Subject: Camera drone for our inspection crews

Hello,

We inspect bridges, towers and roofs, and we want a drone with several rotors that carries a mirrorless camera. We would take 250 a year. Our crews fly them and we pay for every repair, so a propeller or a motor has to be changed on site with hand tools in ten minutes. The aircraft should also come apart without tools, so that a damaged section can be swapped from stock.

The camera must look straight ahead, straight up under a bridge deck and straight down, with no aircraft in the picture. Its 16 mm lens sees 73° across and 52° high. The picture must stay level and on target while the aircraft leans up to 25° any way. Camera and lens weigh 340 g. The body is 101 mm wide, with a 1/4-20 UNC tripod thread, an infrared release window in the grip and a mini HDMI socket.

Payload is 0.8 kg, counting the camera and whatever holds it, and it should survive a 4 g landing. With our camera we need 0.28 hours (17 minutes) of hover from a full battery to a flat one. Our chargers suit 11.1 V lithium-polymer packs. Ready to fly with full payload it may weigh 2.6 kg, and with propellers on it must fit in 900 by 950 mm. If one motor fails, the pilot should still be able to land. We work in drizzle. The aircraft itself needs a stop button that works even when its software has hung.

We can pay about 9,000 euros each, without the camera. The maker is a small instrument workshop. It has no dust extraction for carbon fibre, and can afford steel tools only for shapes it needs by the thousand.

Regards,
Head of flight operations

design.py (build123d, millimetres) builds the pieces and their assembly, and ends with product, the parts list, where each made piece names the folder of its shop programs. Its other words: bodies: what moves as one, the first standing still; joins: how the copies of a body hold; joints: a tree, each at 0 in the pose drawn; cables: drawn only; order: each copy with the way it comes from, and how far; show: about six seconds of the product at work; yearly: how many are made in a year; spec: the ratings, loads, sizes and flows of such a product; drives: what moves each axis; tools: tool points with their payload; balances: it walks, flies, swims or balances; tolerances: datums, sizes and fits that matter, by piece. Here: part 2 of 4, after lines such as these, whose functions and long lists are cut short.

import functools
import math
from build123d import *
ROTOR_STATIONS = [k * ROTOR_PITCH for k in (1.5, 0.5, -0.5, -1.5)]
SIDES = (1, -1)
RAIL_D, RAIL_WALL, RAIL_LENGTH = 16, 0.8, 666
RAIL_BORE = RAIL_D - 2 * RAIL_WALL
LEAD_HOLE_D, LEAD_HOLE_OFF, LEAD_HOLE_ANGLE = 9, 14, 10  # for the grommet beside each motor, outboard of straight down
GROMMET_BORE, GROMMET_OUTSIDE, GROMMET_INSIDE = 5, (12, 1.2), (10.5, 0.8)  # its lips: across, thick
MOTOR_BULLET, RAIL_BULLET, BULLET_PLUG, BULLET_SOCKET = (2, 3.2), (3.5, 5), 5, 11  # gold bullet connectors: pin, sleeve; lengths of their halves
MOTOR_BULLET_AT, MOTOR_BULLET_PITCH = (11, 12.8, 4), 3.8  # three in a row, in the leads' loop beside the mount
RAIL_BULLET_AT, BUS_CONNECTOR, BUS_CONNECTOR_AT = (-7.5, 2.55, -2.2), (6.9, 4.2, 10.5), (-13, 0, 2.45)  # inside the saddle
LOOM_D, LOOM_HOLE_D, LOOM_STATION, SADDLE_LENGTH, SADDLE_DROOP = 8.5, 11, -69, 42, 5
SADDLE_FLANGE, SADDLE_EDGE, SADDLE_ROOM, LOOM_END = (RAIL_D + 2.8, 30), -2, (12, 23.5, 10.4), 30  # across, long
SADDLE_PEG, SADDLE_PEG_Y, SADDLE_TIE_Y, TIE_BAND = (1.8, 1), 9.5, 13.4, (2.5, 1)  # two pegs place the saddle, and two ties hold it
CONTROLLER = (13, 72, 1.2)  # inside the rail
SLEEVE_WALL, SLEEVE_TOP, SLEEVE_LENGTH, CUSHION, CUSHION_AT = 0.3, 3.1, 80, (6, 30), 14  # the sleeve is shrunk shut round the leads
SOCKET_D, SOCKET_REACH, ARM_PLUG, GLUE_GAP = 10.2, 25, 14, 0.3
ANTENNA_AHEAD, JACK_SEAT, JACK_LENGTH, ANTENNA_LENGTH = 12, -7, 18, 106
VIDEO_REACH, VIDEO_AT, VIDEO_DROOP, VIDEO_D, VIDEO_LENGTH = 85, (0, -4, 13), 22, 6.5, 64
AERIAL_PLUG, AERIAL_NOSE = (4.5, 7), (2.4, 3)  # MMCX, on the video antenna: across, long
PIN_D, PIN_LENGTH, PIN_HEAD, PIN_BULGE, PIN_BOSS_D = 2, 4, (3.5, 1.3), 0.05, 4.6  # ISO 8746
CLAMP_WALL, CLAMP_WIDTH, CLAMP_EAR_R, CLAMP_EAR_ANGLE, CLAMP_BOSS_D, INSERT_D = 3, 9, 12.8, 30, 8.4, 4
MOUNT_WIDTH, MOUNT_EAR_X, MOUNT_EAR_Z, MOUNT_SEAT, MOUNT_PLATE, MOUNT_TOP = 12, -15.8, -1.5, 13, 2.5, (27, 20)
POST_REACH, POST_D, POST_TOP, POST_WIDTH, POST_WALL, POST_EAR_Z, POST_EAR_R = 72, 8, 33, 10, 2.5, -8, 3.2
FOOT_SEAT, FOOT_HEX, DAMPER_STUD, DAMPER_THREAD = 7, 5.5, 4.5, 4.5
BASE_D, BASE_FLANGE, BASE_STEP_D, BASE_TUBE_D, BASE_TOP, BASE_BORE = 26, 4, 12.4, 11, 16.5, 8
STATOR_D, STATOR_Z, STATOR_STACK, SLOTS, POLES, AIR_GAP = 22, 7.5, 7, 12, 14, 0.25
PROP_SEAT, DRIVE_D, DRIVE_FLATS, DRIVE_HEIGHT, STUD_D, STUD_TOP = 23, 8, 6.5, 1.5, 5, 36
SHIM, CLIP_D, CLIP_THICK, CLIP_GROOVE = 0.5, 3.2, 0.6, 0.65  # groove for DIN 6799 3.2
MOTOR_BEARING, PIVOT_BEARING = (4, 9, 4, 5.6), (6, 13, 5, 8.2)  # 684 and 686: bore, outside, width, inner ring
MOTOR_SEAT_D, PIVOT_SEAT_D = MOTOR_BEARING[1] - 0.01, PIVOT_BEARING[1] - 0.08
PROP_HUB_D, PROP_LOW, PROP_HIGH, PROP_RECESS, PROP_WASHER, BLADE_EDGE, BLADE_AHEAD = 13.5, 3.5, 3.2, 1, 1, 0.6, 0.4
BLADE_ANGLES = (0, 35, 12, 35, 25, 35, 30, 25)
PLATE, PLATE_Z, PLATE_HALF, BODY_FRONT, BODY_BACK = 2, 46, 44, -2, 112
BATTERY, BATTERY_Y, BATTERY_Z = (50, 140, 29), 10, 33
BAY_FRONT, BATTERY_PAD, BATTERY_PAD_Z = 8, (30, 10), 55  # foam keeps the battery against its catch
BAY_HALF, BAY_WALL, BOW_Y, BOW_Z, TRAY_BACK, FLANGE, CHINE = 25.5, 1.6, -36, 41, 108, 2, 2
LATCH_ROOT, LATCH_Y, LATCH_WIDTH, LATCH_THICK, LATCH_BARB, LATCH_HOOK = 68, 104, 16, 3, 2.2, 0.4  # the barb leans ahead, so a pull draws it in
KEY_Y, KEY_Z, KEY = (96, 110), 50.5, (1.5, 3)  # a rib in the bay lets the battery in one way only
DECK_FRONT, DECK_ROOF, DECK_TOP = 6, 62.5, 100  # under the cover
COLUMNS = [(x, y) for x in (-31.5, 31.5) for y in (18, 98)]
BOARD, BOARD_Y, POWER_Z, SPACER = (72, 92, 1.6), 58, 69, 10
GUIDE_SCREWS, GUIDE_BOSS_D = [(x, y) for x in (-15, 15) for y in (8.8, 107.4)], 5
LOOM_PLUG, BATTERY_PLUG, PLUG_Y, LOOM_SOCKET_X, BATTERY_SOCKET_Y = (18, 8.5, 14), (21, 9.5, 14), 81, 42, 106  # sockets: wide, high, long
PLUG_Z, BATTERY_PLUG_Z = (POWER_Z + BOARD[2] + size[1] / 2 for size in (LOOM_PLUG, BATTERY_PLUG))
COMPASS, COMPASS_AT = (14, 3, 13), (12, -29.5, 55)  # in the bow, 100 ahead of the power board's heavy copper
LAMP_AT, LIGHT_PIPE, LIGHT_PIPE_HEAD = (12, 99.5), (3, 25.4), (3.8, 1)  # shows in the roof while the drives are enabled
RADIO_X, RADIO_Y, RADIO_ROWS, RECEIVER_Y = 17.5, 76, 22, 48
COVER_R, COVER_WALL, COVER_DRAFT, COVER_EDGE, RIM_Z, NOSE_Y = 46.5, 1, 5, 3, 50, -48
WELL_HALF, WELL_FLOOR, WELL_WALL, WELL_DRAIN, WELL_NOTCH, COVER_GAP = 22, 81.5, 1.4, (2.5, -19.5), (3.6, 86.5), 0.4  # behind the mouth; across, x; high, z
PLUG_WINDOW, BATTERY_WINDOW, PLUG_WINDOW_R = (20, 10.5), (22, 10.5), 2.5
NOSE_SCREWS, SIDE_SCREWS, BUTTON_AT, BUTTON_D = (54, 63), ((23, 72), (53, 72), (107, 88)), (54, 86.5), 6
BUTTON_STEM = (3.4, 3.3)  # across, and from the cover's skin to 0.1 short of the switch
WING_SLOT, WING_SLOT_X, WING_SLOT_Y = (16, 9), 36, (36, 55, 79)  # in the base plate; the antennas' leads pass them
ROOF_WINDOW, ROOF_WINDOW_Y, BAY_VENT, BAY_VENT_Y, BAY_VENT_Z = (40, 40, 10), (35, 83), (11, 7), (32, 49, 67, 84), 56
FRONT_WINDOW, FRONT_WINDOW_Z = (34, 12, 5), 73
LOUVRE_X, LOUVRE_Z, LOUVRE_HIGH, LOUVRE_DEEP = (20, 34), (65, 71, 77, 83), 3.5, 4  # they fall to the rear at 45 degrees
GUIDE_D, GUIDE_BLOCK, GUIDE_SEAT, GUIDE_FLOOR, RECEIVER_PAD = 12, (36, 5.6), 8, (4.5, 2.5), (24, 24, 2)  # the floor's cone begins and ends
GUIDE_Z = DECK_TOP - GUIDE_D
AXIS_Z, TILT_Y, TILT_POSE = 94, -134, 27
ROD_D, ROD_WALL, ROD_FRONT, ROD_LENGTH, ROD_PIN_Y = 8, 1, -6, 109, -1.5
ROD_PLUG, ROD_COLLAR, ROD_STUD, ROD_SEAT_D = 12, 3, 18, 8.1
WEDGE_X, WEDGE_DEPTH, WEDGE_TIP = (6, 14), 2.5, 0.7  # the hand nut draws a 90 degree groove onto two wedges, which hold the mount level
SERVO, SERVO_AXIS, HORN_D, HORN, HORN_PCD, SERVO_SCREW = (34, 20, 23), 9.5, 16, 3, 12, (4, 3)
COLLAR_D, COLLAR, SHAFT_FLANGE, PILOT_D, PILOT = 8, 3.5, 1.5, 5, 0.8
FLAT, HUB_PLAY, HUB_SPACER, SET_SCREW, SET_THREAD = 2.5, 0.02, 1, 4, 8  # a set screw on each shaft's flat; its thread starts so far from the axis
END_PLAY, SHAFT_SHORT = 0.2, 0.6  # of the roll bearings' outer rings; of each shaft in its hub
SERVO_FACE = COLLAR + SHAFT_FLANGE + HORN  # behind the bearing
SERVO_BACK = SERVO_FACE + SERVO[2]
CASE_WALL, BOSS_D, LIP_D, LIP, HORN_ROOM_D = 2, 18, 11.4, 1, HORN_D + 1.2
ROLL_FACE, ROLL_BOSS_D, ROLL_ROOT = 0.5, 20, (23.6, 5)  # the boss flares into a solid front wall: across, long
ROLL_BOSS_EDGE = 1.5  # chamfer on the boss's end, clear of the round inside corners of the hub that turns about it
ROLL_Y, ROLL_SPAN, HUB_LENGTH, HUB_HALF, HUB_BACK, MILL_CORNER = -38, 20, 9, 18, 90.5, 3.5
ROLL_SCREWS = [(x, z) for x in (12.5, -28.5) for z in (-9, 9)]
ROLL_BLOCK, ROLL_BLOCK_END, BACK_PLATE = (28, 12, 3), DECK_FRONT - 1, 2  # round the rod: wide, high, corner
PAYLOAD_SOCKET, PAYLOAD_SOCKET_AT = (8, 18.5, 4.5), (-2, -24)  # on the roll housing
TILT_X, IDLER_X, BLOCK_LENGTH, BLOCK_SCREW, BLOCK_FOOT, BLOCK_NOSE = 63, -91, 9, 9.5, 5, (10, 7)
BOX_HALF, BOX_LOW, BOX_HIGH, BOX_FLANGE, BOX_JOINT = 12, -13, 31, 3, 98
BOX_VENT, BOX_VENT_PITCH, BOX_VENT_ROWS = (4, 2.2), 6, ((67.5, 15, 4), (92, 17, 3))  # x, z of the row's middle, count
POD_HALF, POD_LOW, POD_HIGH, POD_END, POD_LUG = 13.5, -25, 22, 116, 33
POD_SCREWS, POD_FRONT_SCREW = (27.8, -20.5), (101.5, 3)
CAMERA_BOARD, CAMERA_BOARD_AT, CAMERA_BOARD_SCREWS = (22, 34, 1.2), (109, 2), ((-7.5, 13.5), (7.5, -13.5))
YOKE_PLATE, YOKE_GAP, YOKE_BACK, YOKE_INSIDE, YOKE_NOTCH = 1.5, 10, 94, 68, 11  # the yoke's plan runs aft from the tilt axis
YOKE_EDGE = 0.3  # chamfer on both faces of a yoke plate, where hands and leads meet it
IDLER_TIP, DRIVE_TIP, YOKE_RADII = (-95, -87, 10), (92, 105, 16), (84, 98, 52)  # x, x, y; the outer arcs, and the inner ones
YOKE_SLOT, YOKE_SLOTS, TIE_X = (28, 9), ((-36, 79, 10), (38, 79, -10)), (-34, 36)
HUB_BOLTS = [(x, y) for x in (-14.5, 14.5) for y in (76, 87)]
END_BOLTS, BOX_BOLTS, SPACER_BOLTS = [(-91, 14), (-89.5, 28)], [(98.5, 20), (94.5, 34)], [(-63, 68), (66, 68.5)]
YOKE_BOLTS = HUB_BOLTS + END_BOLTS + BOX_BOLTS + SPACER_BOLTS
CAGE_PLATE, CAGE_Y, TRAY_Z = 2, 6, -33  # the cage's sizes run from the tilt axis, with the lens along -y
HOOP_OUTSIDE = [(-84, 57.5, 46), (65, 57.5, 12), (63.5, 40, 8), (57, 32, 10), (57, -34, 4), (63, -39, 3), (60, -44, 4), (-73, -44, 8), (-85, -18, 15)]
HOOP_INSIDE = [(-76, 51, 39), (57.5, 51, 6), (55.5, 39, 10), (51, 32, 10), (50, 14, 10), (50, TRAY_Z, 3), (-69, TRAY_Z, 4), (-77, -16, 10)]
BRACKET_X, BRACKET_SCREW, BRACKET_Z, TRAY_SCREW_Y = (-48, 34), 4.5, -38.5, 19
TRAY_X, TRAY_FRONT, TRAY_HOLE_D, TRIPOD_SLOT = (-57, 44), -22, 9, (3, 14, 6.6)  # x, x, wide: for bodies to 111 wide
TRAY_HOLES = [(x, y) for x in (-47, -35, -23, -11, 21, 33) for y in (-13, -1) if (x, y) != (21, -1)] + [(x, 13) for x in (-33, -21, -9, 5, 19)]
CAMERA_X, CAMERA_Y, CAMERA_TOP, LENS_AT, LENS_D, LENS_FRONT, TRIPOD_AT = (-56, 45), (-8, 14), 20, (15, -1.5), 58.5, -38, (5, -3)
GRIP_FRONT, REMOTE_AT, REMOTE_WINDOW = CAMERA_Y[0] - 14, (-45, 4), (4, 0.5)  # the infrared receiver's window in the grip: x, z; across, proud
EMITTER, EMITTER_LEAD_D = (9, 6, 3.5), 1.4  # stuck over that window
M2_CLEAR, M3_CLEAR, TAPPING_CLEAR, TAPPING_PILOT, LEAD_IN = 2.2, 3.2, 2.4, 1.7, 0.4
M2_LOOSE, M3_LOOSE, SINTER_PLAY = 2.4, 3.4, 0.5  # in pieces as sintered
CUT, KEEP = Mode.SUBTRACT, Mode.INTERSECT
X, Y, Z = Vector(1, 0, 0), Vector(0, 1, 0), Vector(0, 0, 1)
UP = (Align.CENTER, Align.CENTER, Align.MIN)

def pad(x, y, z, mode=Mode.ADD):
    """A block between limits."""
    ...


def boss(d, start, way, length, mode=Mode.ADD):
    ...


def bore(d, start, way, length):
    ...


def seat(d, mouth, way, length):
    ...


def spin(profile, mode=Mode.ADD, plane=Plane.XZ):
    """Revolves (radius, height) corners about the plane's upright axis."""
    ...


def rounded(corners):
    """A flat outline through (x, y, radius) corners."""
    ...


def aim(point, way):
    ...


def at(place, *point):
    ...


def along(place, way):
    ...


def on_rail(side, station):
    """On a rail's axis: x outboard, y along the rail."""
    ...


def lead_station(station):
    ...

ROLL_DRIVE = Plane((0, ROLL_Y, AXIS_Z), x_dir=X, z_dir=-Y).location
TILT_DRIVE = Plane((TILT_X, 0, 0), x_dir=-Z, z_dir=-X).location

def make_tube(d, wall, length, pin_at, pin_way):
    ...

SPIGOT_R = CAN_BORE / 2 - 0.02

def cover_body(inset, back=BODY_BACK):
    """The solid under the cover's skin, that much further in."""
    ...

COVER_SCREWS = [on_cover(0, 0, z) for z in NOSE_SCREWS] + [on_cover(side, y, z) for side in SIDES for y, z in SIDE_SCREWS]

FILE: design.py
def make_deck():
    """Roof of the battery bay, with the boards' columns and the two bulkheads that carry the rod guide"""
    low, half, rear, notch = PLATE_Z + PLATE, BAY_HALF + BAY_WALL, BODY_BACK - 2, (GUIDE_BLOCK[0] + SINTER_PLAY) / 2
    with BuildPart() as deck:
        pad((-half, half), (DECK_FRONT, BODY_BACK), (low, DECK_ROOF + BAY_WALL))
        for x, y in COLUMNS:
            boss(6, (x, y, low), Z, POWER_Z - low)
            pad((0, x), (y - 1, y + 1), (low, DECK_ROOF + BAY_WALL))
        with BuildSketch(Plane.XZ.offset(-DECK_FRONT)):
            Polygon((-half, DECK_ROOF), (half, DECK_ROOF), (notch + 2, GUIDE_Z + 2), (-notch - 2, GUIDE_Z + 2), align=None)
            with Locations((0, FRONT_WINDOW_Z)):
                RectangleRounded(*FRONT_WINDOW, mode=CUT)
        extrude(amount=-2.5)
        with BuildPart():  # the rear bulkhead closes the cover up to its roof
            add(cover_body(COVER_WALL + COVER_GAP))
            pad((-50, 50), (rear, BODY_BACK), (RIM_Z, 120), KEEP)
        with BuildPart():  # seats of the cover's side screws
            for side in SIDES:
                for y, z in SIDE_SCREWS[:-1]:
                    pad((side * 37, side * COVER_R), (y - 3, y + 3), (z - 8, z + 3))
                    pad((side * BAY_HALF, side * 42), (y - 3, y - 1), (RIM_Z + 6, POWER_Z - 3))
                y, z = SIDE_SCREWS[-1]
                pad((side * 35, side * COVER_R), (y - 2.5, BODY_BACK), (z - 3, z + 3))
            add(cover_body(COVER_WALL), mode=KEEP)
        for y in (DECK_FRONT, BODY_BACK - GUIDE_BLOCK[1]):
            pad((-notch, notch), (y, y + GUIDE_BLOCK[1]), (GUIDE_Z - GUIDE_SEAT, GUIDE_Z))
        for x, y in GUIDE_SCREWS:
            boss(GUIDE_BOSS_D, (x, y, GUIDE_Z), -Z, GUIDE_SEAT)
        for side in SIDES:
            pad((side * notch, side * (LOUVRE_X[1] + BAY_WALL)), (BODY_BACK - LOUVRE_DEEP, BODY_BACK), (DECK_ROOF, LOUVRE_Z[-1] + LOUVRE_HIGH + LOUVRE_DEEP + BAY_WALL))
            with BuildSketch(Plane.YZ.offset(side * LOUVRE_X[0])):
                with Locations(*[(BODY_BACK, z) for z in LOUVRE_Z]):
                    Polygon((0, 0), (0, LOUVRE_HIGH), (-LOUVRE_DEEP, LOUVRE_DEEP + LOUVRE_HIGH), (-LOUVRE_DEEP, LOUVRE_DEEP), align=None)
            extrude(amount=LOUVRE_X[1] - LOUVRE_X[0], dir=side * X, mode=CUT)
        pad((-notch, notch), (DECK_FRONT, BODY_BACK), (GUIDE_Z, DECK_TOP + SINTER_PLAY / 2), CUT)
        pad((-BAY_HALF, BAY_HALF), (BAY_FRONT, BODY_BACK), (low, DECK_ROOF), CUT)
        pad((BATTERY[0] / 2 - KEY[0], BAY_HALF), KEY_Y, (KEY_Z - KEY[1] / 2, KEY_Z + KEY[1] / 2))
        with BuildSketch(Plane.XY.offset(DECK_ROOF)):
            with Locations(*[(0, y) for y in ROOF_WINDOW_Y]):
                RectangleRounded(*ROOF_WINDOW)
        extrude(amount=BAY_WALL, mode=CUT)
        with BuildSketch(Plane.YZ):
            with Locations(*[(y, BAY_VENT_Z) for y in BAY_VENT_Y]):
                SlotOverall(*BAY_VENT)
        extrude(amount=half, both=True, mode=CUT)
        with BuildSketch(Plane.XZ.offset(-BODY_BACK)):  # battery plug
            with Locations((0, BATTERY_PLUG_Z)):
                RectangleRounded(*BATTERY_WINDOW, 1)
        extrude(amount=GUIDE_BLOCK[1], mode=CUT)
        for x, y in COLUMNS:
            bore(TAPPING_PILOT, (x, y, low), Z, 7.5)
            bore(TAPPING_PILOT, (x, y, POWER_Z), -Z, 7.5)
        for x, y in GUIDE_SCREWS:
            bore(TAPPING_PILOT, (x, y, GUIDE_Z), -Z, GUIDE_SEAT)
        for place in COVER_SCREWS[2:]:
            bore(TAPPING_PILOT, place.position, along(place, -Z), 9)
    return deck.part


BOARD_HOLES = [(x, y - BOARD_Y) for x, y in COLUMNS]
BOARD_CORNER, BOARD_HOLE_D = 1.5, 2.7


SOCKET_PINS, POLE_PITCH = 3, 11  # from a socket's back; plus is the pole on its keyed side
BATTERY_PINS = [(side * POLE_PITCH / 2, BATTERY_SOCKET_Y - BATTERY_PLUG[2] + SOCKET_PINS - BOARD_Y, 4.2) for side in SIDES]
LOOM_PINS = [(side * (LOOM_SOCKET_X - LOOM_PLUG[2] + SOCKET_PINS), PLUG_Y - BOARD_Y + pole * POLE_PITCH / 2, 2.8) for side in SIDES for pole in SIDES]


def make_board(size, holes=(), pins=()):
    with BuildPart() as board:
        with BuildSketch():
            RectangleRounded(*size[:2], BOARD_CORNER)
            if holes:
                with Locations(*holes):
                    Circle(BOARD_HOLE_D / 2, mode=CUT)
            for x, y, d in pins:
                with Locations((x, y)):
                    Circle(d / 2, mode=CUT)
        extrude(amount=size[2])
    return board.part


def make_power_board():
    return make_board(BOARD, BOARD_HOLES, BATTERY_PINS + LOOM_PINS)


def make_flight_board():
    return make_board(BOARD, BOARD_HOLES)


def make_motor_controller():
    return make_board(CONTROLLER)


def make_camera_board():
    return make_board(CAMERA_BOARD, CAMERA_BOARD_SCREWS)


# Camera mount

def make_support_rod():
    return make_tube(ROD_D, ROD_WALL, ROD_LENGTH, ROD_PIN_Y - ROD_FRONT, Z)


PLUG_R = ROD_D / 2 - ROD_WALL - GLUE_GAP / 2
ROD_END_PROFILE = [(PLUG_R - 0.4, -ROD_PLUG), (PLUG_R, 0.4 - ROD_PLUG), (PLUG_R, 0), (ROD_D / 2, 0), (ROD_D / 2, ROD_COLLAR - 0.3),
                   (ROD_D / 2 - 0.3, ROD_COLLAR), (2, ROD_COLLAR), (2, ROD_COLLAR + ROD_STUD - 1.5), (1, ROD_COLLAR + ROD_STUD)]


def make_rod_end():
    with BuildPart() as end:
        spin([(0, -ROD_PLUG), *ROD_END_PROFILE, (0, ROD_COLLAR + ROD_STUD)])
    return end.part


def shaft_profile(span, hub, driven):
    """From the servo's end: pilot and flange, collar, journal over the bearings' span, and the hub's seat."""
    r, end, back = PIVOT_BEARING[0] / 2, span + hub - SHAFT_SHORT, -COLLAR - SHAFT_FLANGE
    head = [(PILOT_D / 2 - 0.3, back - PILOT), (PILOT_D / 2 - 0.03, back - PILOT + 0.3), (PILOT_D / 2 - 0.03, back), (HORN_D / 2, back), (HORN_D / 2, -COLLAR), (COLLAR_D / 2, -COLLAR)]
    seat = [(r, span), (r - HUB_PLAY / 2, span + 0.5), (r - HUB_PLAY / 2, end - 0.3), (r - 0.3, end)]
    return (head if driven else [(COLLAR_D / 2 - 1, -COLLAR), (COLLAR_D / 2, 1 - COLLAR)]) + [(COLLAR_D / 2, 0), (r, 0), *seat]


ROLL_SHAFT, TILT_SHAFT, IDLER_SHAFT = (ROLL_SPAN, HUB_LENGTH, True), (PIVOT_BEARING[2], BLOCK_LENGTH, True), (PIVOT_BEARING[2], BLOCK_LENGTH, False)
HORN_HOLES = [(HORN_PCD / 2 * math.cos(math.radians(a)), HORN_PCD / 2 * math.sin(math.radians(a))) for a in (45, 135, 225, 315)]
END_THREAD, END_HOLE = 8, 10.5


def make_pivot_shaft(span, hub, driven):
    profile = shaft_profile(span, hub, driven)
    end = profile[-1][1]
    with BuildPart() as shaft:
        spin([(0, profile[0][1]), *profile, (1.5, end), (1.5, end - END_THREAD), (1.25, end - END_THREAD), (1.25, end - END_HOLE), (0, end - END_HOLE - 0.45)])
        pad((-5, 5), (-5, -FLAT), (span + HUB_SPACER, end), CUT)
        for x, y in HORN_HOLES if driven else ():
            bore(M2_CLEAR, (x, y, -COLLAR), -Z, SHAFT_FLANGE)
    return shaft.part


def make_roll_shaft():
    return make_pivot_shaft(*ROLL_SHAFT)


def make_tilt_shaft():
    return make_pivot_shaft(*TILT_SHAFT)


def make_idler_shaft():
    return make_pivot_shaft(*IDLER_SHAFT)


def servo_screws(drive):
    return [drive * aim((-SERVO_SCREW[0], side * (SERVO[1] / 2 + CASE_WALL), SERVO_SCREW[1] - SERVO_BACK), side * Y) for side in SIDES]


def servo_room(drive, span, fixings):
    """Pocket for a servo and its shaft's flange, and the seats of the bearings ahead of it."""
    outside, width = PIVOT_SEAT_D, PIVOT_BEARING[2]
    with BuildSketch(Plane(drive).offset(SINTER_PLAY - SERVO_FACE)) as pocket:
        with Locations((SERVO_AXIS - SERVO[0] / 2, 0)):
            Rectangle(SERVO[0] + SINTER_PLAY, SERVO[1] + SINTER_PLAY)
    extrude(pocket.sketch, -SERVO[2] - 10, mode=CUT)
    way = along(drive, Z)
    bore(HORN_ROOM_D, at(drive, 0, 0, -SERVO_FACE), way, SERVO_FACE - LIP)
    bore(LIP_D, at(drive, 0, 0, -2), way, span + 2)
    seat(outside, at(drive, 0, 0, span), -way, width)
    if span > width:
        seat(outside, at(drive, 0, 0, -LIP), way, LIP + width + END_PLAY)
    for place in fixings:  # each screw draws the servo against a pad
        boss(6, place.position, along(place, -Z), CASE_WALL)
        bore(M2_LOOSE, place.position, along(place, -Z), CASE_WALL)


ROLL_BACK_Y = ROLL_Y + SERVO_BACK + SINTER_PLAY / 2


def roll_outline():
    with BuildSketch() as outline:
        with Locations((sum(x for x, z in ROLL_SCREWS) / 4, 0)):
            RectangleRounded(ROLL_SCREWS[0][0] - ROLL_SCREWS[-1][0] + 5.5, SERVO[1] + 2 * CASE_WALL, 3)
    return outline.sketch


def make_roll_housing():
    with BuildPart() as housing:
        with BuildSketch(Plane(ROLL_DRIVE).offset(ROLL_FACE)):
            add(roll_outline())
        extrude(amount=ROLL_Y - ROLL_BACK_Y - ROLL_FACE)
        spin([(0, ROLL_FACE), (ROLL_ROOT[0] / 2, ROLL_FACE), (ROLL_BOSS_D / 2, ROLL_FACE + ROLL_ROOT[1]), (ROLL_BOSS_D / 2, ROLL_SPAN - ROLL_BOSS_EDGE),
              (ROLL_BOSS_D / 2 - ROLL_BOSS_EDGE, ROLL_SPAN), (0, ROLL_SPAN)], plane=Plane(ROLL_DRIVE.position, x_dir=X, z_dir=-Z))
        servo_room(ROLL_DRIVE, ROLL_SPAN, servo_screws(ROLL_DRIVE))
        for x, z in ROLL_SCREWS:
            bore(TAPPING_PILOT, (x, ROLL_BACK_Y, AXIS_Z + z), -Y, 9)
        with BuildSketch(Plane.YZ):  # reaches the servo's socket, and lets the walls close on it
            with Locations((ROLL_BACK_Y, AXIS_Z)):
                RectangleRounded(40, 9, 2)
        extrude(amount=40, both=True, mode=CUT)
    return housing.part


def make_roll_back():
    """Milled: a plate over the servo, and a block in which the rod is bonded and pinned"""
    face = Plane((0, ROLL_BACK_Y, AXIS_Z), x_dir=X, z_dir=-Y)
    with BuildPart() as back:
        with BuildSketch(face):
            add(roll_outline())
            with Locations(*ROLL_SCREWS):
                Circle(TAPPING_CLEAR / 2, mode=CUT)
        extrude(amount=-BACK_PLATE)
        with BuildSketch(face):
            RectangleRounded(*ROLL_BLOCK)
        extrude(amount=ROLL_BACK_Y - ROLL_BLOCK_END)
        with BuildSketch(Plane.YZ):
            Polygon(*[(ROLL_BLOCK_END - WEDGE_DEPTH + abs(z), AXIS_Z + z) for z in (0, -WEDGE_DEPTH, WEDGE_DEPTH)], align=None)
        extrude(amount=ROLL_BLOCK[0] / 2, both=True, mode=CUT)
        seat(ROD_SEAT_D, (0, ROLL_BLOCK_END, AXIS_Z), -Y, ROLL_BLOCK_END - ROLL_BACK_Y)
        bore(PIN_D, (0, ROD_PIN_Y, AXIS_Z), Z, ROLL_BLOCK[1])
    return back.part


def yoke_outline():
    notch, (idler_out, idler_in, idler_y), (drive_in, drive_out, drive_y) = HUB_FACE, IDLER_TIP, DRIVE_TIP
    inner = YOKE_RADII[2]
    with BuildSketch() as plan:
        with BuildLine():
            Polyline((idler_in, drive_y), (idler_in, idler_y), (idler_out, idler_y))
            RadiusArc((idler_out, idler_y), (-YOKE_NOTCH, YOKE_BACK), YOKE_RADII[0])
            Polyline((-YOKE_NOTCH, YOKE_BACK), (-YOKE_NOTCH, notch), (YOKE_NOTCH, notch), (YOKE_NOTCH, YOKE_BACK))
            RadiusArc((YOKE_NOTCH, YOKE_BACK), (drive_out, drive_y), YOKE_RADII[1])
            Line((drive_out, drive_y), (drive_in, drive_y))
            RadiusArc((drive_in, drive_y), (drive_in - inner, YOKE_INSIDE), -inner)
            Line((drive_in - inner, YOKE_INSIDE), (idler_in + inner, YOKE_INSIDE))
            RadiusArc((idler_in + inner, YOKE_INSIDE), (idler_in, drive_y), -inner)
        make_face()
        fillet([v for v in plan.vertices() if abs(v.Y - notch) < 0.01], MILL_CORNER)
        fillet([v for v in plan.vertices() if abs(v.Y - YOKE_BACK) < 0.01 or v.Y < idler_y + 1 or v.X > drive_in - 1], YOKE_PLATE)
        with Locations(*YOKE_BOLTS):
            Circle(M2_CLEAR / 2, mode=CUT)
        for x, y, angle in YOKE_SLOTS:
            with Locations((x, y)):
                SlotOverall(*YOKE_SLOT, rotation=angle, mode=CUT)
    return plan.sketch


def open_edges(face):
    """A plate's outline and its slots, without the bolt holes."""
    return [face.outer_wire(), *(wire for wire in face.inner_wires() if len(wire.edges()) > 1)]


def make_yoke_plate():
    with BuildPart() as plate:
        extrude(yoke_outline(), YOKE_PLATE, dir=Z)
        chamfer([edge for face in plate.faces().filter_by(Plane.XY) for wire in open_edges(face) for edge in wire.edges()], YOKE_EDGE)
    return plate.part


def tongue(bolts, root, width):
    """A bar between the yoke's plates."""
    with BuildSketch() as plan:
        for a, b in zip([root, *bolts], bolts):
            with Locations(((a[0] + b[0]) / 2, (a[1] + b[1]) / 2)):
                SlotCenterToCenter(math.dist(a, b), width, rotation=math.degrees(math.atan2(b[1] - a[1], b[0] - a[0])))
        with Locations(*bolts):
            Circle(M2_LOOSE / 2, mode=CUT)
    extrude(plan.sketch, YOKE_GAP / 2, both=True)


HUB_Y = ROLL_Y - ROLL_SPAN - TILT_Y
HUB_FRONT, HUB_FACE = HUB_Y - HUB_LENGTH, HUB_Y - HUB_SPACER
HUB_SCREW_Y = (HUB_FRONT + HUB_FACE) / 2


def hub_outline():
    half = [(HUB_HALF, HUB_FRONT, 1.5), (HUB_HALF, HUB_BACK, 3), (YOKE_NOTCH, HUB_BACK, 3), (YOKE_NOTCH, HUB_FACE, MILL_CORNER)]
    return rounded(half + [(-x, y, r) for x, y, r in half[::-1]])


def make_yoke_hub():
    """Milled, and reamed for the roll shaft. Its wings reach back beside the bearings"""
    with BuildPart() as hub:
        with BuildSketch():
            add(hub_outline())
            with Locations(*HUB_BOLTS):
                Circle(M2_CLEAR / 2, mode=CUT)
        extrude(amount=YOKE_GAP / 2, both=True)
        seat(PIVOT_BEARING[0], (0, HUB_FACE, 0), -Y, HUB_LENGTH)
        bore(3, (0, HUB_SCREW_Y, 0), X, SET_THREAD)
        bore(M3_LOOSE, (SET_THREAD, HUB_SCREW_Y, 0), X, HUB_HALF)
    return hub.part


def make_yoke_end():
    outside, width = PIVOT_SEAT_D, PIVOT_BEARING[2]
    with BuildPart() as end:
        boss(BOSS_D, (IDLER_X + width, 0, 0), -X, width + 2)
        tongue(END_BOLTS, (IDLER_X + 1, 6), 7)
        seat(outside, (IDLER_X + width, 0, 0), -X, width)
        bore(LIP_D, (IDLER_X, 0, 0), -X, 5)
    return end.part


POD_HOLE, POD_HOLE_D = (7, -17.5), 6


def make_tilt_housing():
    flange = BOX_JOINT - BOX_FLANGE
    with BuildPart() as housing:
        with BuildSketch(Plane.YZ.offset(TILT_X)):
            with Locations((0, (BOX_LOW + BOX_HIGH) / 2)):
                RectangleRounded(2 * BOX_HALF, BOX_HIGH - BOX_LOW, 3)
        extrude(amount=flange - TILT_X)
        with BuildSketch(Plane.YZ.offset(flange)):
            with Locations((0, (POD_LOW + POD_LUG) / 2)):
                RectangleRounded(2 * POD_HALF, POD_LUG - POD_LOW, 2)
        extrude(amount=BOX_FLANGE)
        boss(BOSS_D, (TILT_X, 0, 0), -X, PIVOT_BEARING[2])
        tongue(BOX_BOLTS, (92, 14), 9)
        servo_room(TILT_DRIVE, PIVOT_BEARING[2], servo_screws(TILT_DRIVE)[:1])
        with BuildSketch(Plane.XZ.offset(BOX_HALF)):  # rows of vents
            for x, z, count in BOX_VENT_ROWS:
                with Locations((x, z)), GridLocations(0, BOX_VENT_PITCH, 1, count):
                    SlotOverall(*BOX_VENT)
        extrude(amount=-4, mode=CUT)
        bore(TAPPING_PILOT, (BOX_JOINT, 0, POD_SCREWS[0]), -X, 8.5)
        bore(TAPPING_CLEAR, (BOX_JOINT, 0, POD_SCREWS[1]), -X, BOX_FLANGE)
        with BuildSketch(Plane.YZ.offset(flange)):  # the plugged leads are laid in from behind, and the box shuts them in
            with Locations((POD_HALF, POD_HOLE[1])):
                SlotCenterToCenter(2 * (POD_HALF - POD_HOLE[0]), POD_HOLE_D)
        extrude(amount=BOX_FLANGE, mode=CUT)
    return housing.part


CAMERA_BOARD_PLACE = Plane((CAMERA_BOARD_AT[0] + CAMERA_BOARD[2], 0, CAMERA_BOARD_AT[1]), x_dir=-Y, z_dir=-X).location


def make_interface_box():
    middle, high = (POD_LOW + POD_HIGH) / 2, POD_HIGH - POD_LOW
    with BuildPart() as pod:
        with BuildSketch(Plane.YZ.offset(BOX_JOINT)):
            with Locations((0, middle)):
                RectangleRounded(2 * POD_HALF, high, 2)
        extrude(amount=POD_END - BOX_JOINT)
        fillet(pod.faces().sort_by(Axis.X)[-1].edges(), 1.2)
        with BuildSketch(Plane.YZ.offset(BOX_JOINT)):
            with Locations((0, (POD_HIGH - 4 + POD_LUG) / 2)):
                RectangleRounded(2 * BOX_HALF, POD_LUG - POD_HIGH + 4, 2)
        extrude(amount=3.5)
        pad((BOX_JOINT, POD_END - BAY_WALL), (BAY_WALL - POD_HALF, POD_HALF - BAY_WALL), (POD_LOW + BAY_WALL, POD_HIGH - BAY_WALL), CUT)
        boss(6, (BOX_JOINT, 0, POD_SCREWS[1]), X, POD_END - BOX_JOINT - 1)
        bore(TAPPING_PILOT, (BOX_JOINT, 0, POD_SCREWS[1]), X, 8)
        bore(TAPPING_CLEAR, (BOX_JOINT, 0, POD_SCREWS[0]), X, 4)
        bore(TAPPING_CLEAR, (POD_FRONT_SCREW[0], -POD_HALF, POD_FRONT_SCREW[1]), Y, BAY_WALL)
        for x, y in CAMERA_BOARD_SCREWS:
            boss(5, at(CAMERA_BOARD_PLACE, x, y, 0), X, 5)
            bore(TAPPING_PILOT, at(CAMERA_BOARD_PLACE, x, y, 0), X, 6)
    return pod.part


BLOCK_X = (TILT_X - PIVOT_BEARING[2], IDLER_X + PIVOT_BEARING[2])
BLOCK_MIDDLE = (BLOCK_LENGTH + HUB_SPACER) / 2
BLOCK_HOLES = [(x - side * BLOCK_MIDDLE, z) for side, x in zip(SIDES, BLOCK_X) for z in (-BLOCK_SCREW, BLOCK_SCREW)]
BRACKET_HOLES = [(x + step, BRACKET_Z) for x in BRACKET_X for step in (-BRACKET_SCREW, BRACKET_SCREW)]


def hoop_outline():
    with BuildSketch() as frame:
        add(rounded(HOOP_OUTSIDE))
        add(rounded(HOOP_INSIDE), mode=CUT)
        with Locations(*BLOCK_HOLES, *BRACKET_HOLES):
            Circle(TAPPING_CLEAR / 2, mode=CUT)
    return frame.sketch


def make_cage_frame():
    with BuildPart() as frame:
        extrude(hoop_outline(), CAGE_PLATE, dir=Z)
    return frame.part


def block_outline():
    (wide, reach), end, foot = BLOCK_NOSE, BLOCK_SCREW + 3, CAGE_Y - BLOCK_FOOT
    half = [(wide / 2, -reach, 3), (wide / 2, foot, MILL_CORNER), (end, foot, 1), (end, CAGE_Y, 1)]
    return rounded(half + [(-x, y, r) for x, y, r in half[::-1]])


def make_cage_block():
    """Milled, and reamed for its shaft; z runs from the bearing into the cage, y toward the frame plate."""
    with BuildPart() as block:
        with BuildSketch(Plane.XY.offset(HUB_SPACER)):
            add(block_outline())
        extrude(amount=BLOCK_LENGTH - HUB_SPACER)
        boss(COLLAR_D, (0, 0, 0), Z, HUB_SPACER)
        seat(PIVOT_BEARING[0], (0, 0, 0), Z, BLOCK_LENGTH)
        bore(3, (0, 0, BLOCK_MIDDLE), -Y, BLOCK_NOSE[1])
        for side in SIDES:
            bore(2, (side * BLOCK_SCREW, CAGE_Y, BLOCK_MIDDLE), -Y, BLOCK_FOOT + 1)
    return block.part


def tray_outline():
    with BuildSketch() as plan:
        add(rounded([*((x, TRAY_FRONT, 6) for x in TRAY_X), *((x, TRAY_SCREW_Y + 5, 5) for x in TRAY_X[::-1])]))
        with Locations((sum(TRIPOD_SLOT[:2]) / 2, TRIPOD_AT[1])):
            SlotCenterToCenter(TRIPOD_SLOT[1] - TRIPOD_SLOT[0], TRIPOD_SLOT[2], mode=CUT)  # passes the camera's 1/4-20 UNC tripod screw
        with Locations(*[(x, TRAY_SCREW_Y) for x in BRACKET_X]):
            Circle(TAPPING_CLEAR / 2, mode=CUT)
        with Locations(*TRAY_HOLES):
            Circle(TRAY_HOLE_D / 2, mode=CUT)
    return plan.sketch


def make_camera_tray():
    with BuildPart() as tray:
        extrude(tray_outline(), CAGE_PLATE, dir=Z)
    return tray.part


def make_tray_bracket():
    face = CAGE_Y + CAGE_PLATE
    with BuildPart() as bracket:
        with BuildSketch(Plane.YZ):
            Polygon((face, TRAY_Z - 9.5), (face + 6, TRAY_Z - 9.5), (TRAY_SCREW_Y + 3.5, TRAY_Z - 5.5), (TRAY_SCREW_Y + 3.5, TRAY_Z), (face, TRAY_Z), align=None)
        extrude(amount=BRACKET_SCREW + 3, both=True)
        for side in SIDES:
            bore(TAPPING_PILOT, (side * BRACKET_SCREW, face, BRACKET_Z), Y, 6)
        bore(TAPPING_PILOT, (0, TRAY_SCREW_Y, TRAY_Z), -Z, 10)
    return bracket.part


# Bought parts

def make_socket_screw(d, length, head, key):
    """head: its (radius, height) corners."""
    with BuildPart() as screw:
        spin([(0, -length), (0.38 * d, -length), (d / 2, 0.12 * d - length), (d / 2, 0), *head, (0, head[-1][1])])
        with BuildSketch(Plane.XY.offset(head[-1][1])):
            RegularPolygon(key / 2, 6, major_radius=False)
        extrude(amount=-0.55 * head[-1][1], mode=CUT)
    return screw.part


def make_cap_screw(length):
    return make_socket_screw(2, length, [(1.9, 0), (1.9, 1.8), (1.75, 2)], 1.5)


def make_button_screw(length):
    return make_socket_screw(3, length, [(2.85, 0), (2.85, 0.25), (2.6, 0.66), (2, 1.25), (1.2, 1.65)], 2)

def make_hexagon_screw(length):
    with BuildPart() as screw:
        with BuildSketch():
            RegularPolygon(FOOT_HEX / 2, 6, major_radius=False)
        extrude(amount=2)
        spin([(0, -length), (1.15, -length), (1.5, 0.36 - length), (1.5, 0), (0, 0)])
    return screw.part


def make_tapping_screw(length):
    with BuildPart() as screw:
        spin([(0, -length), (0.2, -length), (1.1, 1.76 - length), (1.1, 0), (2.1, 0), (2.1, 1.06), (1.4, 1.83), (0, 1.83)])
        pad((-1, 1), (-0.25, 0.25), (0.9, 2), CUT)
        pad((-0.25, 0.25), (-1, 1), (0.9, 2), CUT)
    return screw.part


def make_set_screw():
    with BuildPart() as screw:
        spin([(0, -SET_SCREW), (1, -SET_SCREW), (1.5, 0.5 - SET_SCREW), (1.5, -0.3), (1.2, 0), (0, 0)])
        with BuildSketch():
            RegularPolygon(0.75, 6, major_radius=False)
        extrude(amount=-2, mode=CUT)
    return screw.part


def make_grooved_pin():
    r, (head, high) = (PIN_D + PIN_BULGE) / 2, PIN_HEAD
    with BuildPart() as pin:
        with BuildSketch(Plane.XZ):
            with BuildLine():
                Polyline((0, high), (0, -PIN_LENGTH), (r - 0.15, -PIN_LENGTH), (r, 0.3 - PIN_LENGTH), (r, 0), (head / 2, 0))
                TangentArc((0, high), (head / 2, 0), tangent=(1, 0))
            make_face()
        revolve()
    return pin.part


def make_nut(d, flats, height):
    with BuildPart() as nut:
        with BuildSketch():
            RegularPolygon(flats / 2, 6, major_radius=False, rotation=30)
            Circle(d / 2, mode=CUT)
        extrude(amount=height)
    return nut.part


def make_lock_nut():
    with BuildPart() as nut:
        add(make_nut(STUD_D, 8, 4.7))
        spin([(STUD_D / 2, 4.7), (3.75, 4.7), (3.2, 6.2), (STUD_D / 2, 6.2)])
    return nut.part


def make_ring(inside, outside, height):
    with BuildPart() as ring:
        with BuildSketch():
            Circle(outside / 2)
            Circle(inside / 2, mode=CUT)
        extrude(amount=height)
    return ring.part


def make_bearing(inside, outside, width, ring):
    """Inner ring with its raceway, and outer ring with shields and the balls that run in it."""
    land, bore_r, middle = (outside + ring) / 4 + 0.3, ring / 2 + 0.05, width / 2
    race = [(0, middle - 0.6), (-0.3, middle - 0.2), (-0.3, middle + 0.2), (0, middle + 0.6)]
    with BuildPart() as inner:
        spin([(inside / 2, 0), (ring / 2, 0), *[(ring / 2 + r, z) for r, z in race], (ring / 2, width), (inside / 2, width)])
    with BuildPart() as outer:
        spin([(bore_r, 0.3), (land, 0.3), (land, 0), (outside / 2, 0), (outside / 2, width), (land, width), (land, width - 0.3), (bore_r, width - 0.3),
              *[(bore_r + r, z) for r, z in race[::-1]]])
    return inner.part, outer.part


def make_circlip():
    with BuildPart() as clip:
        with BuildSketch():
            Circle(3.5)
            Circle(CLIP_D / 2, mode=CUT)
            Polygon((0, -1.35), (1, -1.35), (4, -2.2), (4, 2.2), (1, 1.35), (0, 1.35), align=None, mode=CUT)
        extrude(amount=CLIP_THICK)
    return clip.part


def make_insert():
    with BuildPart() as insert:
        spin([(1.5, 0), (INSERT_D / 2, 0), (INSERT_D / 2, -4), (1.5, -4)])
    return insert.part


def make_damper():
    height = PLATE_Z - POST_TOP
    with BuildPart() as damper:
        boss(POST_D, (0, 0, 0), Z, height)
        boss(3, (0, 0, 0), -Z, DAMPER_STUD)
        bore(3, (0, 0, height), -Z, DAMPER_THREAD)
    return damper.part


def make_hand_nut():
    with BuildPart() as nut:
        spin([(2, 0), (4, 0), (4, 5.2), (8, 5.2), (8, 9.2), (2, 9.2)])
    return nut.part


def make_stator():
    with BuildPart() as stator:
        with BuildSketch(Plane.XY.offset(STATOR_Z)):
            Circle(STATOR_D / 2)
            Circle(BASE_TUBE_D / 2 + 0.02, mode=CUT)
            with PolarLocations(STATOR_D / 2, SLOTS, start_angle=180 / SLOTS):
                Rectangle(2, 1.2, mode=CUT)
        extrude(amount=STATOR_STACK)
        with BuildSketch(Plane.XY.offset(STATOR_Z - 1.8)):  # coils
            with PolarLocations(8.5, SLOTS):
                Rectangle(3, 3.3)
        extrude(amount=STATOR_STACK + 3.6)
    return stator.part


def make_magnet_ring():
    with BuildPart() as magnets:
        with BuildSketch(Plane.XY.offset(STATOR_Z)):
            Circle(SPIGOT_R)
            Circle(STATOR_D / 2 + AIR_GAP, mode=CUT)
            with PolarLocations(STATOR_D / 2, POLES):
                Rectangle(3.2, 0.9, mode=CUT)
        extrude(amount=STATOR_STACK)
    return magnets.part


def make_controller_sleeve():
    wide, _, thick = CONTROLLER
    with BuildPart() as sleeve:
        with BuildSketch(Plane.XZ):
            Circle(RAIL_BORE / 2 - 0.02)
            with Locations((0, -thick / 2 - SLEEVE_WALL)):
                Rectangle(RAIL_D, SLEEVE_TOP + thick / 2 + SLEEVE_WALL, align=(Align.CENTER, Align.MIN), mode=KEEP)
            Rectangle(wide, thick, mode=CUT)
            Rectangle(wide - 0.8, SLEEVE_TOP - SLEEVE_WALL, align=(Align.CENTER, Align.MIN), mode=CUT)
        extrude(amount=SLEEVE_LENGTH / 2, both=True)
    return sleeve.part


def make_cushion():
    """As squeezed between the rail and a controller's sleeve, under the bridge whose heat it takes."""
    with BuildPart() as cushion:
        boss(RAIL_BORE + 0.04, (0, -CUSHION[1] / 2, 0), Y, CUSHION[1])
        pad((-CUSHION[0] / 2, CUSHION[0] / 2), (-CUSHION[1], CUSHION[1]), (-RAIL_D, -CONTROLLER[2] / 2 - SLEEVE_WALL), KEEP)
    return cushion.part


def make_battery_pad():
    with BuildPart() as foam:
        Box(BATTERY_PAD[0], BATTERY_Y - BAY_FRONT, BATTERY_PAD[1], align=(Align.CENTER, Align.MIN, Align.CENTER))
    return foam.part


def make_plate_grommet():
    with BuildPart() as grommet:
        for z, more, height in ((-1, 2.4, 1), (0, 0, PLATE), (PLATE, 2.4, 1)):
            with BuildSketch(Plane.XY.offset(z)):
                SlotOverall(WING_SLOT[0] + more, WING_SLOT[1] + more, rotation=90)
                SlotOverall(WING_SLOT[0] - 2, WING_SLOT[1] - 2, rotation=90, mode=CUT)
            extrude(amount=height)
    return grommet.part


TIE_SPAN = 7.1


def make_cable_tie():
    """Round the yoke's upper plate, from its inner edge to a slot, and two leads on it."""
    with BuildPart() as tie:
        with BuildSketch(Plane.YZ):
            with Locations((TIE_SPAN / 2, YOKE_PLATE / 2 + 1)):
                RectangleRounded(TIE_SPAN + 2, YOKE_PLATE + 4, 1)
                Rectangle(TIE_SPAN, YOKE_PLATE + 2, mode=CUT)
        extrude(amount=1.25, both=True)
        pad((-2, 2), (TIE_SPAN - 2, TIE_SPAN + 2), (-4, -1))
    return tie.part


HOOP_TIE, CORNER_SPAN = (7.2, 1.8, 0.6), 8.3  # span, width, thickness


def make_hoop_tie(span):
    """Round the hoop's bar and the emitter's lead behind it, with its head at +x."""
    _, wide, thick = HOOP_TIE
    deep = CAGE_PLATE + EMITTER_LEAD_D
    with BuildPart() as tie:
        with BuildSketch():
            with Locations((0, EMITTER_LEAD_D / 2)):
                RectangleRounded(span + 2 * thick, deep + 2 * thick, thick)
                Rectangle(span, deep, mode=CUT)
        extrude(amount=wide / 2, both=True)
        pad((span / 2, span / 2 + 2), (CAGE_PLATE / 2, CAGE_PLATE / 2 + 2.5), (-1.5, 1.5))
    return tie.part


def make_saddle_tie():
    """Round the rail and the saddle's flange, with its head on top."""
    (wide, thick), rail, flange = TIE_BAND, RAIL_D / 2 + 0.02, SADDLE_FLANGE[0] / 2 + 0.02
    corner = math.acos(SADDLE_EDGE / flange)
    leaves = corner - math.acos(rail / flange)
    with BuildPart() as tie:
        for grow, mode in ((thick, Mode.ADD), (0, CUT)):
            off, on = ((r * math.cos(angle), r * math.sin(angle)) for r, angle in ((flange + grow, corner), (rail + grow, leaves)))
            with BuildSketch(Plane.XZ):
                with BuildLine():
                    ThreePointArc(off, (-flange - grow, 0), (off[0], -off[1]))
                    Line((off[0], -off[1]), (on[0], -on[1]))
                    ThreePointArc((on[0], -on[1]), (rail + grow, 0), on)
                    Line(on, off)
                make_face()
            extrude(amount=wide / 2, both=True, mode=mode)
        pad((SADDLE_EDGE, SADDLE_EDGE + 4), (-2, 2), (flange, flange + 3))
    return tie.part


def make_motor_grommet():
    """As it lies in the rail's wall; the rail's axis is y, and +z points out."""
    (outside, proud), (inside, deep) = GROMMET_OUTSIDE, GROMMET_INSIDE
    with BuildPart() as grommet:
        for d, low, high in ((outside, RAIL_D / 2 + 0.02, RAIL_D / 2 + proud), (inside, RAIL_BORE / 2 - deep, RAIL_BORE / 2 - 0.02),
                             (LEAD_HOLE_D - 0.04, RAIL_BORE / 2 - deep, RAIL_D / 2 + proud)):
            with BuildPart():
                boss(2 * high, (0, -outside, 0), Y, 2 * outside)
                bore(2 * low, (0, -outside, 0), Y, 2 * outside)
                boss(d, (0, 0, 0), Z, RAIL_D, KEEP)
        bore(GROMMET_BORE, (0, 0, 0), Z, RAIL_D)
    return grommet.part


BULLET_PIN, BULLET_GRIP, BULLET_SLIT = 6, 0.01, 0.3


def make_bullet_plug(pin, sleeve):
    """Its slit pin springs against the socket's wall."""
    with BuildPart() as plug:
        boss(sleeve, (0, 0, 0), Z, BULLET_PLUG)
        boss(pin + BULLET_GRIP, (0, 0, 0), -Z, BULLET_PIN)
        pad((-pin, pin), (-BULLET_SLIT / 2, BULLET_SLIT / 2), (-BULLET_PIN, -1), CUT)
    return plug.part


def make_bullet_socket(pin, sleeve):
    with BuildPart() as socket:
        boss(sleeve, (0, 0, 0), -Z, BULLET_SOCKET)
        bore(pin, (0, 0, 0), -Z, BULLET_PIN + 0.5)
    return socket.part


BUS_HEAD, BUS_NOSE = 1.5, (5.3, 3, 3)  # what stands out of the socket; wide, high, long


def make_bus_plug():
    wide, high, long = BUS_NOSE
    with BuildPart() as plug:
        pad((-BUS_HEAD - long, -BUS_HEAD), (-wide / 2 - PLUG_GRIP, wide / 2 + PLUG_GRIP), (-high / 2, high / 2))
        pad((-BUS_HEAD, 0), (-wide / 2 - 0.5, wide / 2 + 0.5), (-high / 2, high / 2))
    return plug.part


def make_bus_socket():
    (wide, high, long), nose = BUS_CONNECTOR, BUS_NOSE
    with BuildPart() as socket:
        pad((-long, -BUS_HEAD), (-wide / 2, wide / 2), (-high / 2, high / 2))
        pad((-BUS_HEAD - nose[2], -BUS_HEAD), (-nose[0] / 2, nose[0] / 2), (-nose[1] / 2, nose[1] / 2), CUT)
    return socket.part


CLIP_EYE = (3.4, 5)


def make_cable_clip():
    with BuildPart() as clip:
        with BuildSketch(Plane.YZ):
            Polygon((0, -2.5), (5, -2.5), (5, CLIP_EYE[1]), (1.5, CLIP_EYE[1]), (0, 2.5), align=None)
            with Locations(CLIP_EYE):
                Circle(1.9)
                Circle(1.1, mode=CUT)
                Rectangle(1.6, 2, align=(Align.CENTER, Align.MIN), mode=CUT)
        extrude(amount=2.5, both=True)
        bore(TAPPING_PILOT, (0, 0, 0), Y, 5)
    return clip.part


SMA_D, SMA_THREAD, TRIPOD_D = 6.35, 5, 6.35  # 1/4-36 UNS and 1/4-20 UNC


def make_antenna_jack():
    with BuildPart() as jack:
        spin([(0, -6), (2, -6), (2, 0), (3.4, 0), (3.4, JACK_LENGTH - 5), (4, JACK_LENGTH - 5), (4, JACK_LENGTH), (SMA_D / 2, JACK_LENGTH),
              (SMA_D / 2, JACK_LENGTH + SMA_THREAD), (0, JACK_LENGTH + SMA_THREAD)])
        for z in (0, 7):
            with BuildSketch(Plane.XY.offset(z)):
                RegularPolygon(4, 6, major_radius=False)
            extrude(amount=4.5)
    return jack.part


def make_rod_antenna():
    with BuildPart() as antenna:
        spin([(SMA_D / 2, 0), (4.2, 0), (4.2, 30), (3.9, 30), (3.9, 31), (4.2, 31), (4.1, 38), (3.8, 38), (3.8, 39), (4.1, 39), (3.6, 72), (2.2, ANTENNA_LENGTH - 1),
              (1.4, ANTENNA_LENGTH), (0, ANTENNA_LENGTH), (0, SMA_THREAD + 1), (SMA_D / 2, SMA_THREAD + 1)])
    return antenna.part


def make_video_antenna():
    with BuildPart() as antenna:
        boss(VIDEO_D, (0, 0, 0), Z, VIDEO_LENGTH)
        fillet(antenna.edges().sort_by(Axis.Z)[-1], 1.5)
        bore(AERIAL_NOSE[0], (0, 0, 0), Z, AERIAL_NOSE[1])
    return antenna.part


def make_antenna_plug():
    (d, long), nose = AERIAL_PLUG, (AERIAL_NOSE[0] + BULLET_GRIP) / 2
    with BuildPart() as plug:
        spin([(0, -long), (d / 3, -long), (d / 3, -long / 2), (d / 2, -long / 2), (d / 2, 0), (nose, 0), (nose, AERIAL_NOSE[1]), (0, AERIAL_NOSE[1])])
    return plug.part


def make_battery():
    catch, key = LATCH_Y - BATTERY_Y, KEY_Z - BATTERY_Z
    with BuildPart() as battery:
        Box(*BATTERY, align=(Align.CENTER, Align.MIN, Align.MIN))
        fillet(battery.edges(), 3)
        with BuildSketch(Plane.YZ):  # the latch's notch
            Polygon((catch, 0), (catch + 8, 0), (catch + 8, LATCH_BARB + 0.4), (catch - LATCH_HOOK, LATCH_BARB + 0.4), (catch - LATCH_HOOK, LATCH_BARB), align=None)
        extrude(amount=LATCH_WIDTH / 2 + 1, both=True, mode=CUT)
        pad((BATTERY[0] / 2 - KEY[0] - 0.5, BATTERY[0]), (0, KEY_Y[1] - BATTERY_Y + 3), (key - KEY[1] / 2 - 0.8, key + KEY[1] / 2 + 0.8), CUT)
    return battery.part


PLUG_DEPTH, PLUG_GRIP, LOOM_EXIT = 7, 0.02, (14, -9)


def plug_nose(size):
    """Keyed by two cut corners."""
    w, h, cut = size[0] / 2 - 1, size[1] / 2 - 1, 1.5
    return [(-w, -h), (w - cut, -h), (w, cut - h), (w, h - cut), (w - cut, h), (-w, h)]


def make_socket(size):
    """Its mouth faces +z; y is up from the board."""
    with BuildPart() as socket:
        pad((-size[0] / 2, size[0] / 2), (-size[1] / 2, size[1] / 2), (-size[2], 0))
        with BuildSketch():
            Polygon(*plug_nose(size), align=None)
            offset(amount=-PLUG_GRIP, kind=Kind.INTERSECTION)
        extrude(amount=-PLUG_DEPTH, mode=CUT)
    return socket.part


def make_plug(size, angled):
    with BuildPart() as plug:
        with BuildSketch():
            Polygon(*plug_nose(size), align=None)
        extrude(amount=-PLUG_DEPTH)
        with BuildSketch():
            RectangleRounded(*size[:2], 2)
        extrude(amount=LOOM_EXIT[0] + 5.5 if angled else 15)
        if angled:
            boss(LOOM_D + 2, (0, 0, LOOM_EXIT[0]), -Y, -LOOM_EXIT[1])
    return plug.part


def make_payload_socket():
    """Its mouth faces +x."""
    deep, wide, high = PAYLOAD_SOCKET
    with BuildPart() as socket:
        Box(deep, wide, high, align=UP)
        pad((0, deep), (1 - wide / 2, wide / 2 - 1), (0.8, high - 0.8), CUT)
    return socket.part


def make_payload_plug():
    deep, wide, high = PAYLOAD_SOCKET
    with BuildPart() as plug:
        pad((0, deep / 2), (1 - PLUG_GRIP - wide / 2, wide / 2 - 1 + PLUG_GRIP), (0.8 - PLUG_GRIP, high - 0.8 + PLUG_GRIP))
        pad((deep / 2, deep + 2), (0.5 - wide / 2, wide / 2 - 0.5), (0.3, high))
    return plug.part


def make_radio_module():
    with BuildPart() as radio:
        with BuildSketch(Plane.XY.offset(2)):
            Polygon((-12.2, -15), (12.2, -15), (12.2, 11), (6, 18), (-6, 18), (-12.2, 11), align=None)
        extrude(amount=1)
        pad((-8, 8), (-13, 9), (3, 5))
        for side in SIDES:
            pad((side * RADIO_ROWS / 2 - 1, side * RADIO_ROWS / 2 + 1), (-10, 10), (0, 2))
    return radio.part


def make_receiver():
    with BuildPart() as receiver:
        pad((-15, 15), (-15, 15), (0, 2.5))
        with BuildSketch(Plane.XY.offset(2.5)):
            RectangleRounded(25, 25, 2)
        extrude(amount=3.5)
    return receiver.part


def make_compass():
    with BuildPart() as compass:
        Box(*COMPASS, align=(Align.CENTER, Align.MIN, Align.CENTER))
    return compass.part


def make_light_pipe():
    with BuildPart() as pipe:
        boss(LIGHT_PIPE[0], (0, 0, 0), -Z, LIGHT_PIPE[1])
        boss(LIGHT_PIPE_HEAD[0], (0, 0, 0), Z, LIGHT_PIPE_HEAD[1])
        fillet(pipe.edges().sort_by(Axis.Z)[-1], 0.8)
    return pipe.part


def make_video_transmitter():
    with BuildPart() as transmitter:
        pad((-14, 14), (-7, 0), (-6.5, 6.5))
    return transmitter.part


def make_button_cap():
    """A key on a thin conical web, which gives it 1.6 of stroke; its stem runs in the neck that snaps into the cover."""
    neck, (stem, reach) = BUTTON_D / 2, BUTTON_STEM
    with BuildPart() as cap:
        spin([(0, -reach), (stem / 2, -reach), (stem / 2, 2.2), (2.7, 2.2), (3.7, 1), (3.7, 0.6), (stem / 2 + 0.3, 0.6), (stem / 2 + 0.3, -2.2), (neck - 0.3, -2.2),
              (neck + 0.4, -COVER_WALL), (neck, -COVER_WALL), (neck, 0), (4.7, 0), (4.7, 1.1), (4.1, 1.1), (3, 2.5), (3, 4), (2.4, 4.6), (0, 4.6)])
    return cap.part


def make_servo_case():
    with BuildPart() as case:
        with BuildSketch(Plane.XY.offset(-SERVO_FACE)):
            with Locations((SERVO_AXIS - SERVO[0] / 2, 0)):
                RectangleRounded(*SERVO[:2], 1.5)
        extrude(amount=-SERVO[2])
        bore(6.1, (0, 0, -SERVO_FACE), -Z, 5)
        for place in servo_screws(Location()):
            bore(2, place.position, along(place, -Z), CASE_WALL + 5)
    return case.part


def make_servo_output():
    face = HORN - SERVO_FACE
    with BuildPart() as output:
        boss(HORN_D, (0, 0, face), -Z, HORN - 0.1)
        boss(6, (0, 0, face), -Z, HORN + 4.9)
        bore(PILOT_D, (0, 0, face), -Z, PILOT + 0.3)
        for x, y in HORN_HOLES:
            bore(2, (x, y, face), -Z, HORN)
    return output.part


CAMERA_LOW, LENS_PLANE = TRAY_Z + CAGE_PLATE, Plane((LENS_AT[0], 0, LENS_AT[1]), x_dir=X, z_dir=-Z)  # its upright axis runs ahead
BAYONET = [(21.5, 12), (21.5, 10.5), (23, 10.5), (23, 9)]  # E-mount, 46 across its claws


def make_camera():
    (left, right), (front, back) = CAMERA_X, CAMERA_Y
    with BuildPart() as camera:
        pad(CAMERA_X, CAMERA_Y, (CAMERA_LOW, CAMERA_TOP))
        fillet(camera.edges(), 2)
        with BuildPart() as grip:
            pad((left, left + 25), (GRIP_FRONT, 0), (CAMERA_LOW, 8))
            fillet(grip.edges().filter_by(Axis.Z).group_by(Axis.Y)[0], 6)
        with BuildSketch(Plane.YZ.offset(left - 0.5)):  # shutter deck
            Polygon((front - 14.5, 8), (0, 8), (0, CAMERA_TOP - 0.5), (front, CAMERA_TOP - 0.5), (front - 14.5, 13.5), align=None)
        extrude(amount=26)
        boss(2, (left + 10, front - 14.5, 12), -Y, 1.2)  # its switch
        boss(11, (left + 11, front - 7, 15), (0, -0.4, 1), 4.5)
        boss(12, (left + 8, 5, CAMERA_TOP), Z, 4)
        boss(REMOTE_WINDOW[0], (REMOTE_AT[0], GRIP_FRONT, REMOTE_AT[1]), -Y, REMOTE_WINDOW[1])
        boss(5, (left + 31, front, 12), -Y, 1.2)
        for x, top in ((left + 30, 9), (right - 3.2, CAMERA_TOP - 3)):  # beads at both edges of the front plate
            pad((x, x + 1.2), (front - 0.6, front), (CAMERA_LOW + 2, top))
        pad((left - 11, left), (-6, -2), (7, 13))  # strap lug
        boss(5, (left - 7, -5, 5), Y, 2)
        pad((left + 26, right - 3), (back, back + 1.5), (CAMERA_LOW + 6, CAMERA_TOP - 4))  # screen
        boss(LENS_D - 1, (LENS_AT[0], front - 4, LENS_AT[1]), Y, 14)
        spin([(0, BAYONET[0][1]), *BAYONET, (0, BAYONET[-1][1])], CUT, LENS_PLANE)
        bore(TRIPOD_D, (*TRIPOD_AT, CAMERA_LOW), Z, 6.5)
        pad((right - 5, right), (-5, -2), (13, 17), CUT)
    return camera.part


def make_lens():
    r, rear, front = LENS_D / 2, 4 - CAMERA_Y[0], -LENS_FRONT
    with BuildPart() as lens:
        spin([(0, BAYONET[-1][1]), *BAYONET[::-1], (r, rear), (r, rear + 9), (r - 0.6, rear + 9), (r - 0.6, rear + 10), (r, rear + 10), (r, front - 2), (r - 2, front - 2), (r - 2, front), (24, front), (24, front - 1.5),
              (21, front - 1.5), (21, front - 2.5), (16, front - 3.5), (16, front - 4.3), (11, front - 5.5), (11, front - 8), (0, front - 8)], plane=LENS_PLANE)
    return lens.part


def make_lens_bezel():
    r, front = LENS_D / 2, -LENS_FRONT
    with BuildPart() as bezel:
        spin([(r - 2, front - 2), (r, front - 2), (r, front - 0.8), (r - 0.8, front), (r - 2, front)], plane=LENS_PLANE)
    return bezel.part


def make_lens_glass():
    with BuildPart() as glass:
        with BuildSketch(LENS_PLANE):
            with BuildLine():
                Polyline((0, -LENS_FRONT - 4.5), (0, -LENS_FRONT - 8), (11, -LENS_FRONT - 8), (11, -LENS_FRONT - 6.5))
                RadiusArc((11, -LENS_FRONT - 6.5), (0, -LENS_FRONT - 4.5), -31.25)
            make_face()
        revolve(axis=Axis(LENS_PLANE.origin, LENS_PLANE.y_dir))
    return glass.part


def make_video_plug():
    with BuildPart() as plug:
        pad((CAMERA_X[1] + 1.5, CAMERA_X[1] + 11), (-8, -0.5), (7.5, 28))
        fillet(plug.edges(), 1)
        pad((CAMERA_X[1] - 5, CAMERA_X[1] + 2), (-5 - PLUG_GRIP, PLUG_GRIP - 2), (13, 17))
    return plug.part


def make_camera_screw():
    with BuildPart() as screw:
        boss(16, (0, 0, 0), Z, 5)
        with PolarLocations(8.4, 16):
            Cylinder(0.9, 5, align=UP, mode=CUT)
        boss(TRIPOD_D, (0, 0, 0), -Z, CAGE_PLATE + 4.5)
    return screw.part


EMITTER_PLUG_X, EMITTER_PLUG, HOOP_TOP, HOOP_UNDER = 4, 13, HOOP_OUTSIDE[0][1], HOOP_INSIDE[0][1]


def make_emitter_connector():
    with BuildPart() as connector:
        pad((-EMITTER_PLUG / 2, EMITTER_PLUG / 2), (CAGE_Y + CAGE_PLATE, CAGE_Y + CAGE_PLATE + 4), (HOOP_UNDER, HOOP_TOP + 1.5))
        fillet(connector.edges().filter_by(Axis.Y), 2)
    return connector.part


def make_shutter_emitter():
    """Its diode looks out of the recess in its adhesive face, toward -z."""
    with BuildPart() as emitter:
        with BuildSketch():
            SlotOverall(*EMITTER[:2])
        extrude(amount=EMITTER[2])
        fillet(emitter.faces().sort_by(Axis.Z)[-1].edges(), 1.5)
        bore(REMOTE_WINDOW[0] + 0.2, (0, 0, 0), Z, REMOTE_WINDOW[1] + 0.1)
    return emitter.part


# Where the pieces stand

ROTORS = [(side, station) for side in SIDES for station in ROTOR_STATIONS]
HANDS = [side * (-1) ** k for side in SIDES for k in range(4)]  # neighbours turn against each other
MOUNTS = [on_rail(side, station) for side, station in ROTORS]
MOTORS = [mount * Pos(0, 0, MOUNT_SEAT) for mount in MOUNTS]
BELLS = [Pos(motor.position) * Rot(0, 0, angle) for motor, angle in zip(MOTORS, BLADE_ANGLES)]
PROP_Z = PROP_SEAT + PROP_LOW
GROMMETS = [on_rail(side, lead_station(station)) * Rot(0, 180 - LEAD_HOLE_ANGLE, 0) for side, station in ROTORS]
INWARD = [side * math.copysign(1, station) for side, station in ROTORS]  # from a mount toward the rail's middle, along its y
MOTOR_BULLETS = [mount * Pos(MOTOR_BULLET_AT[0], inward * (MOTOR_BULLET_AT[1] + step * MOTOR_BULLET_PITCH), MOTOR_BULLET_AT[2])
                 for mount, inward in zip(MOUNTS, INWARD) for step in (-1, 0, 1)]
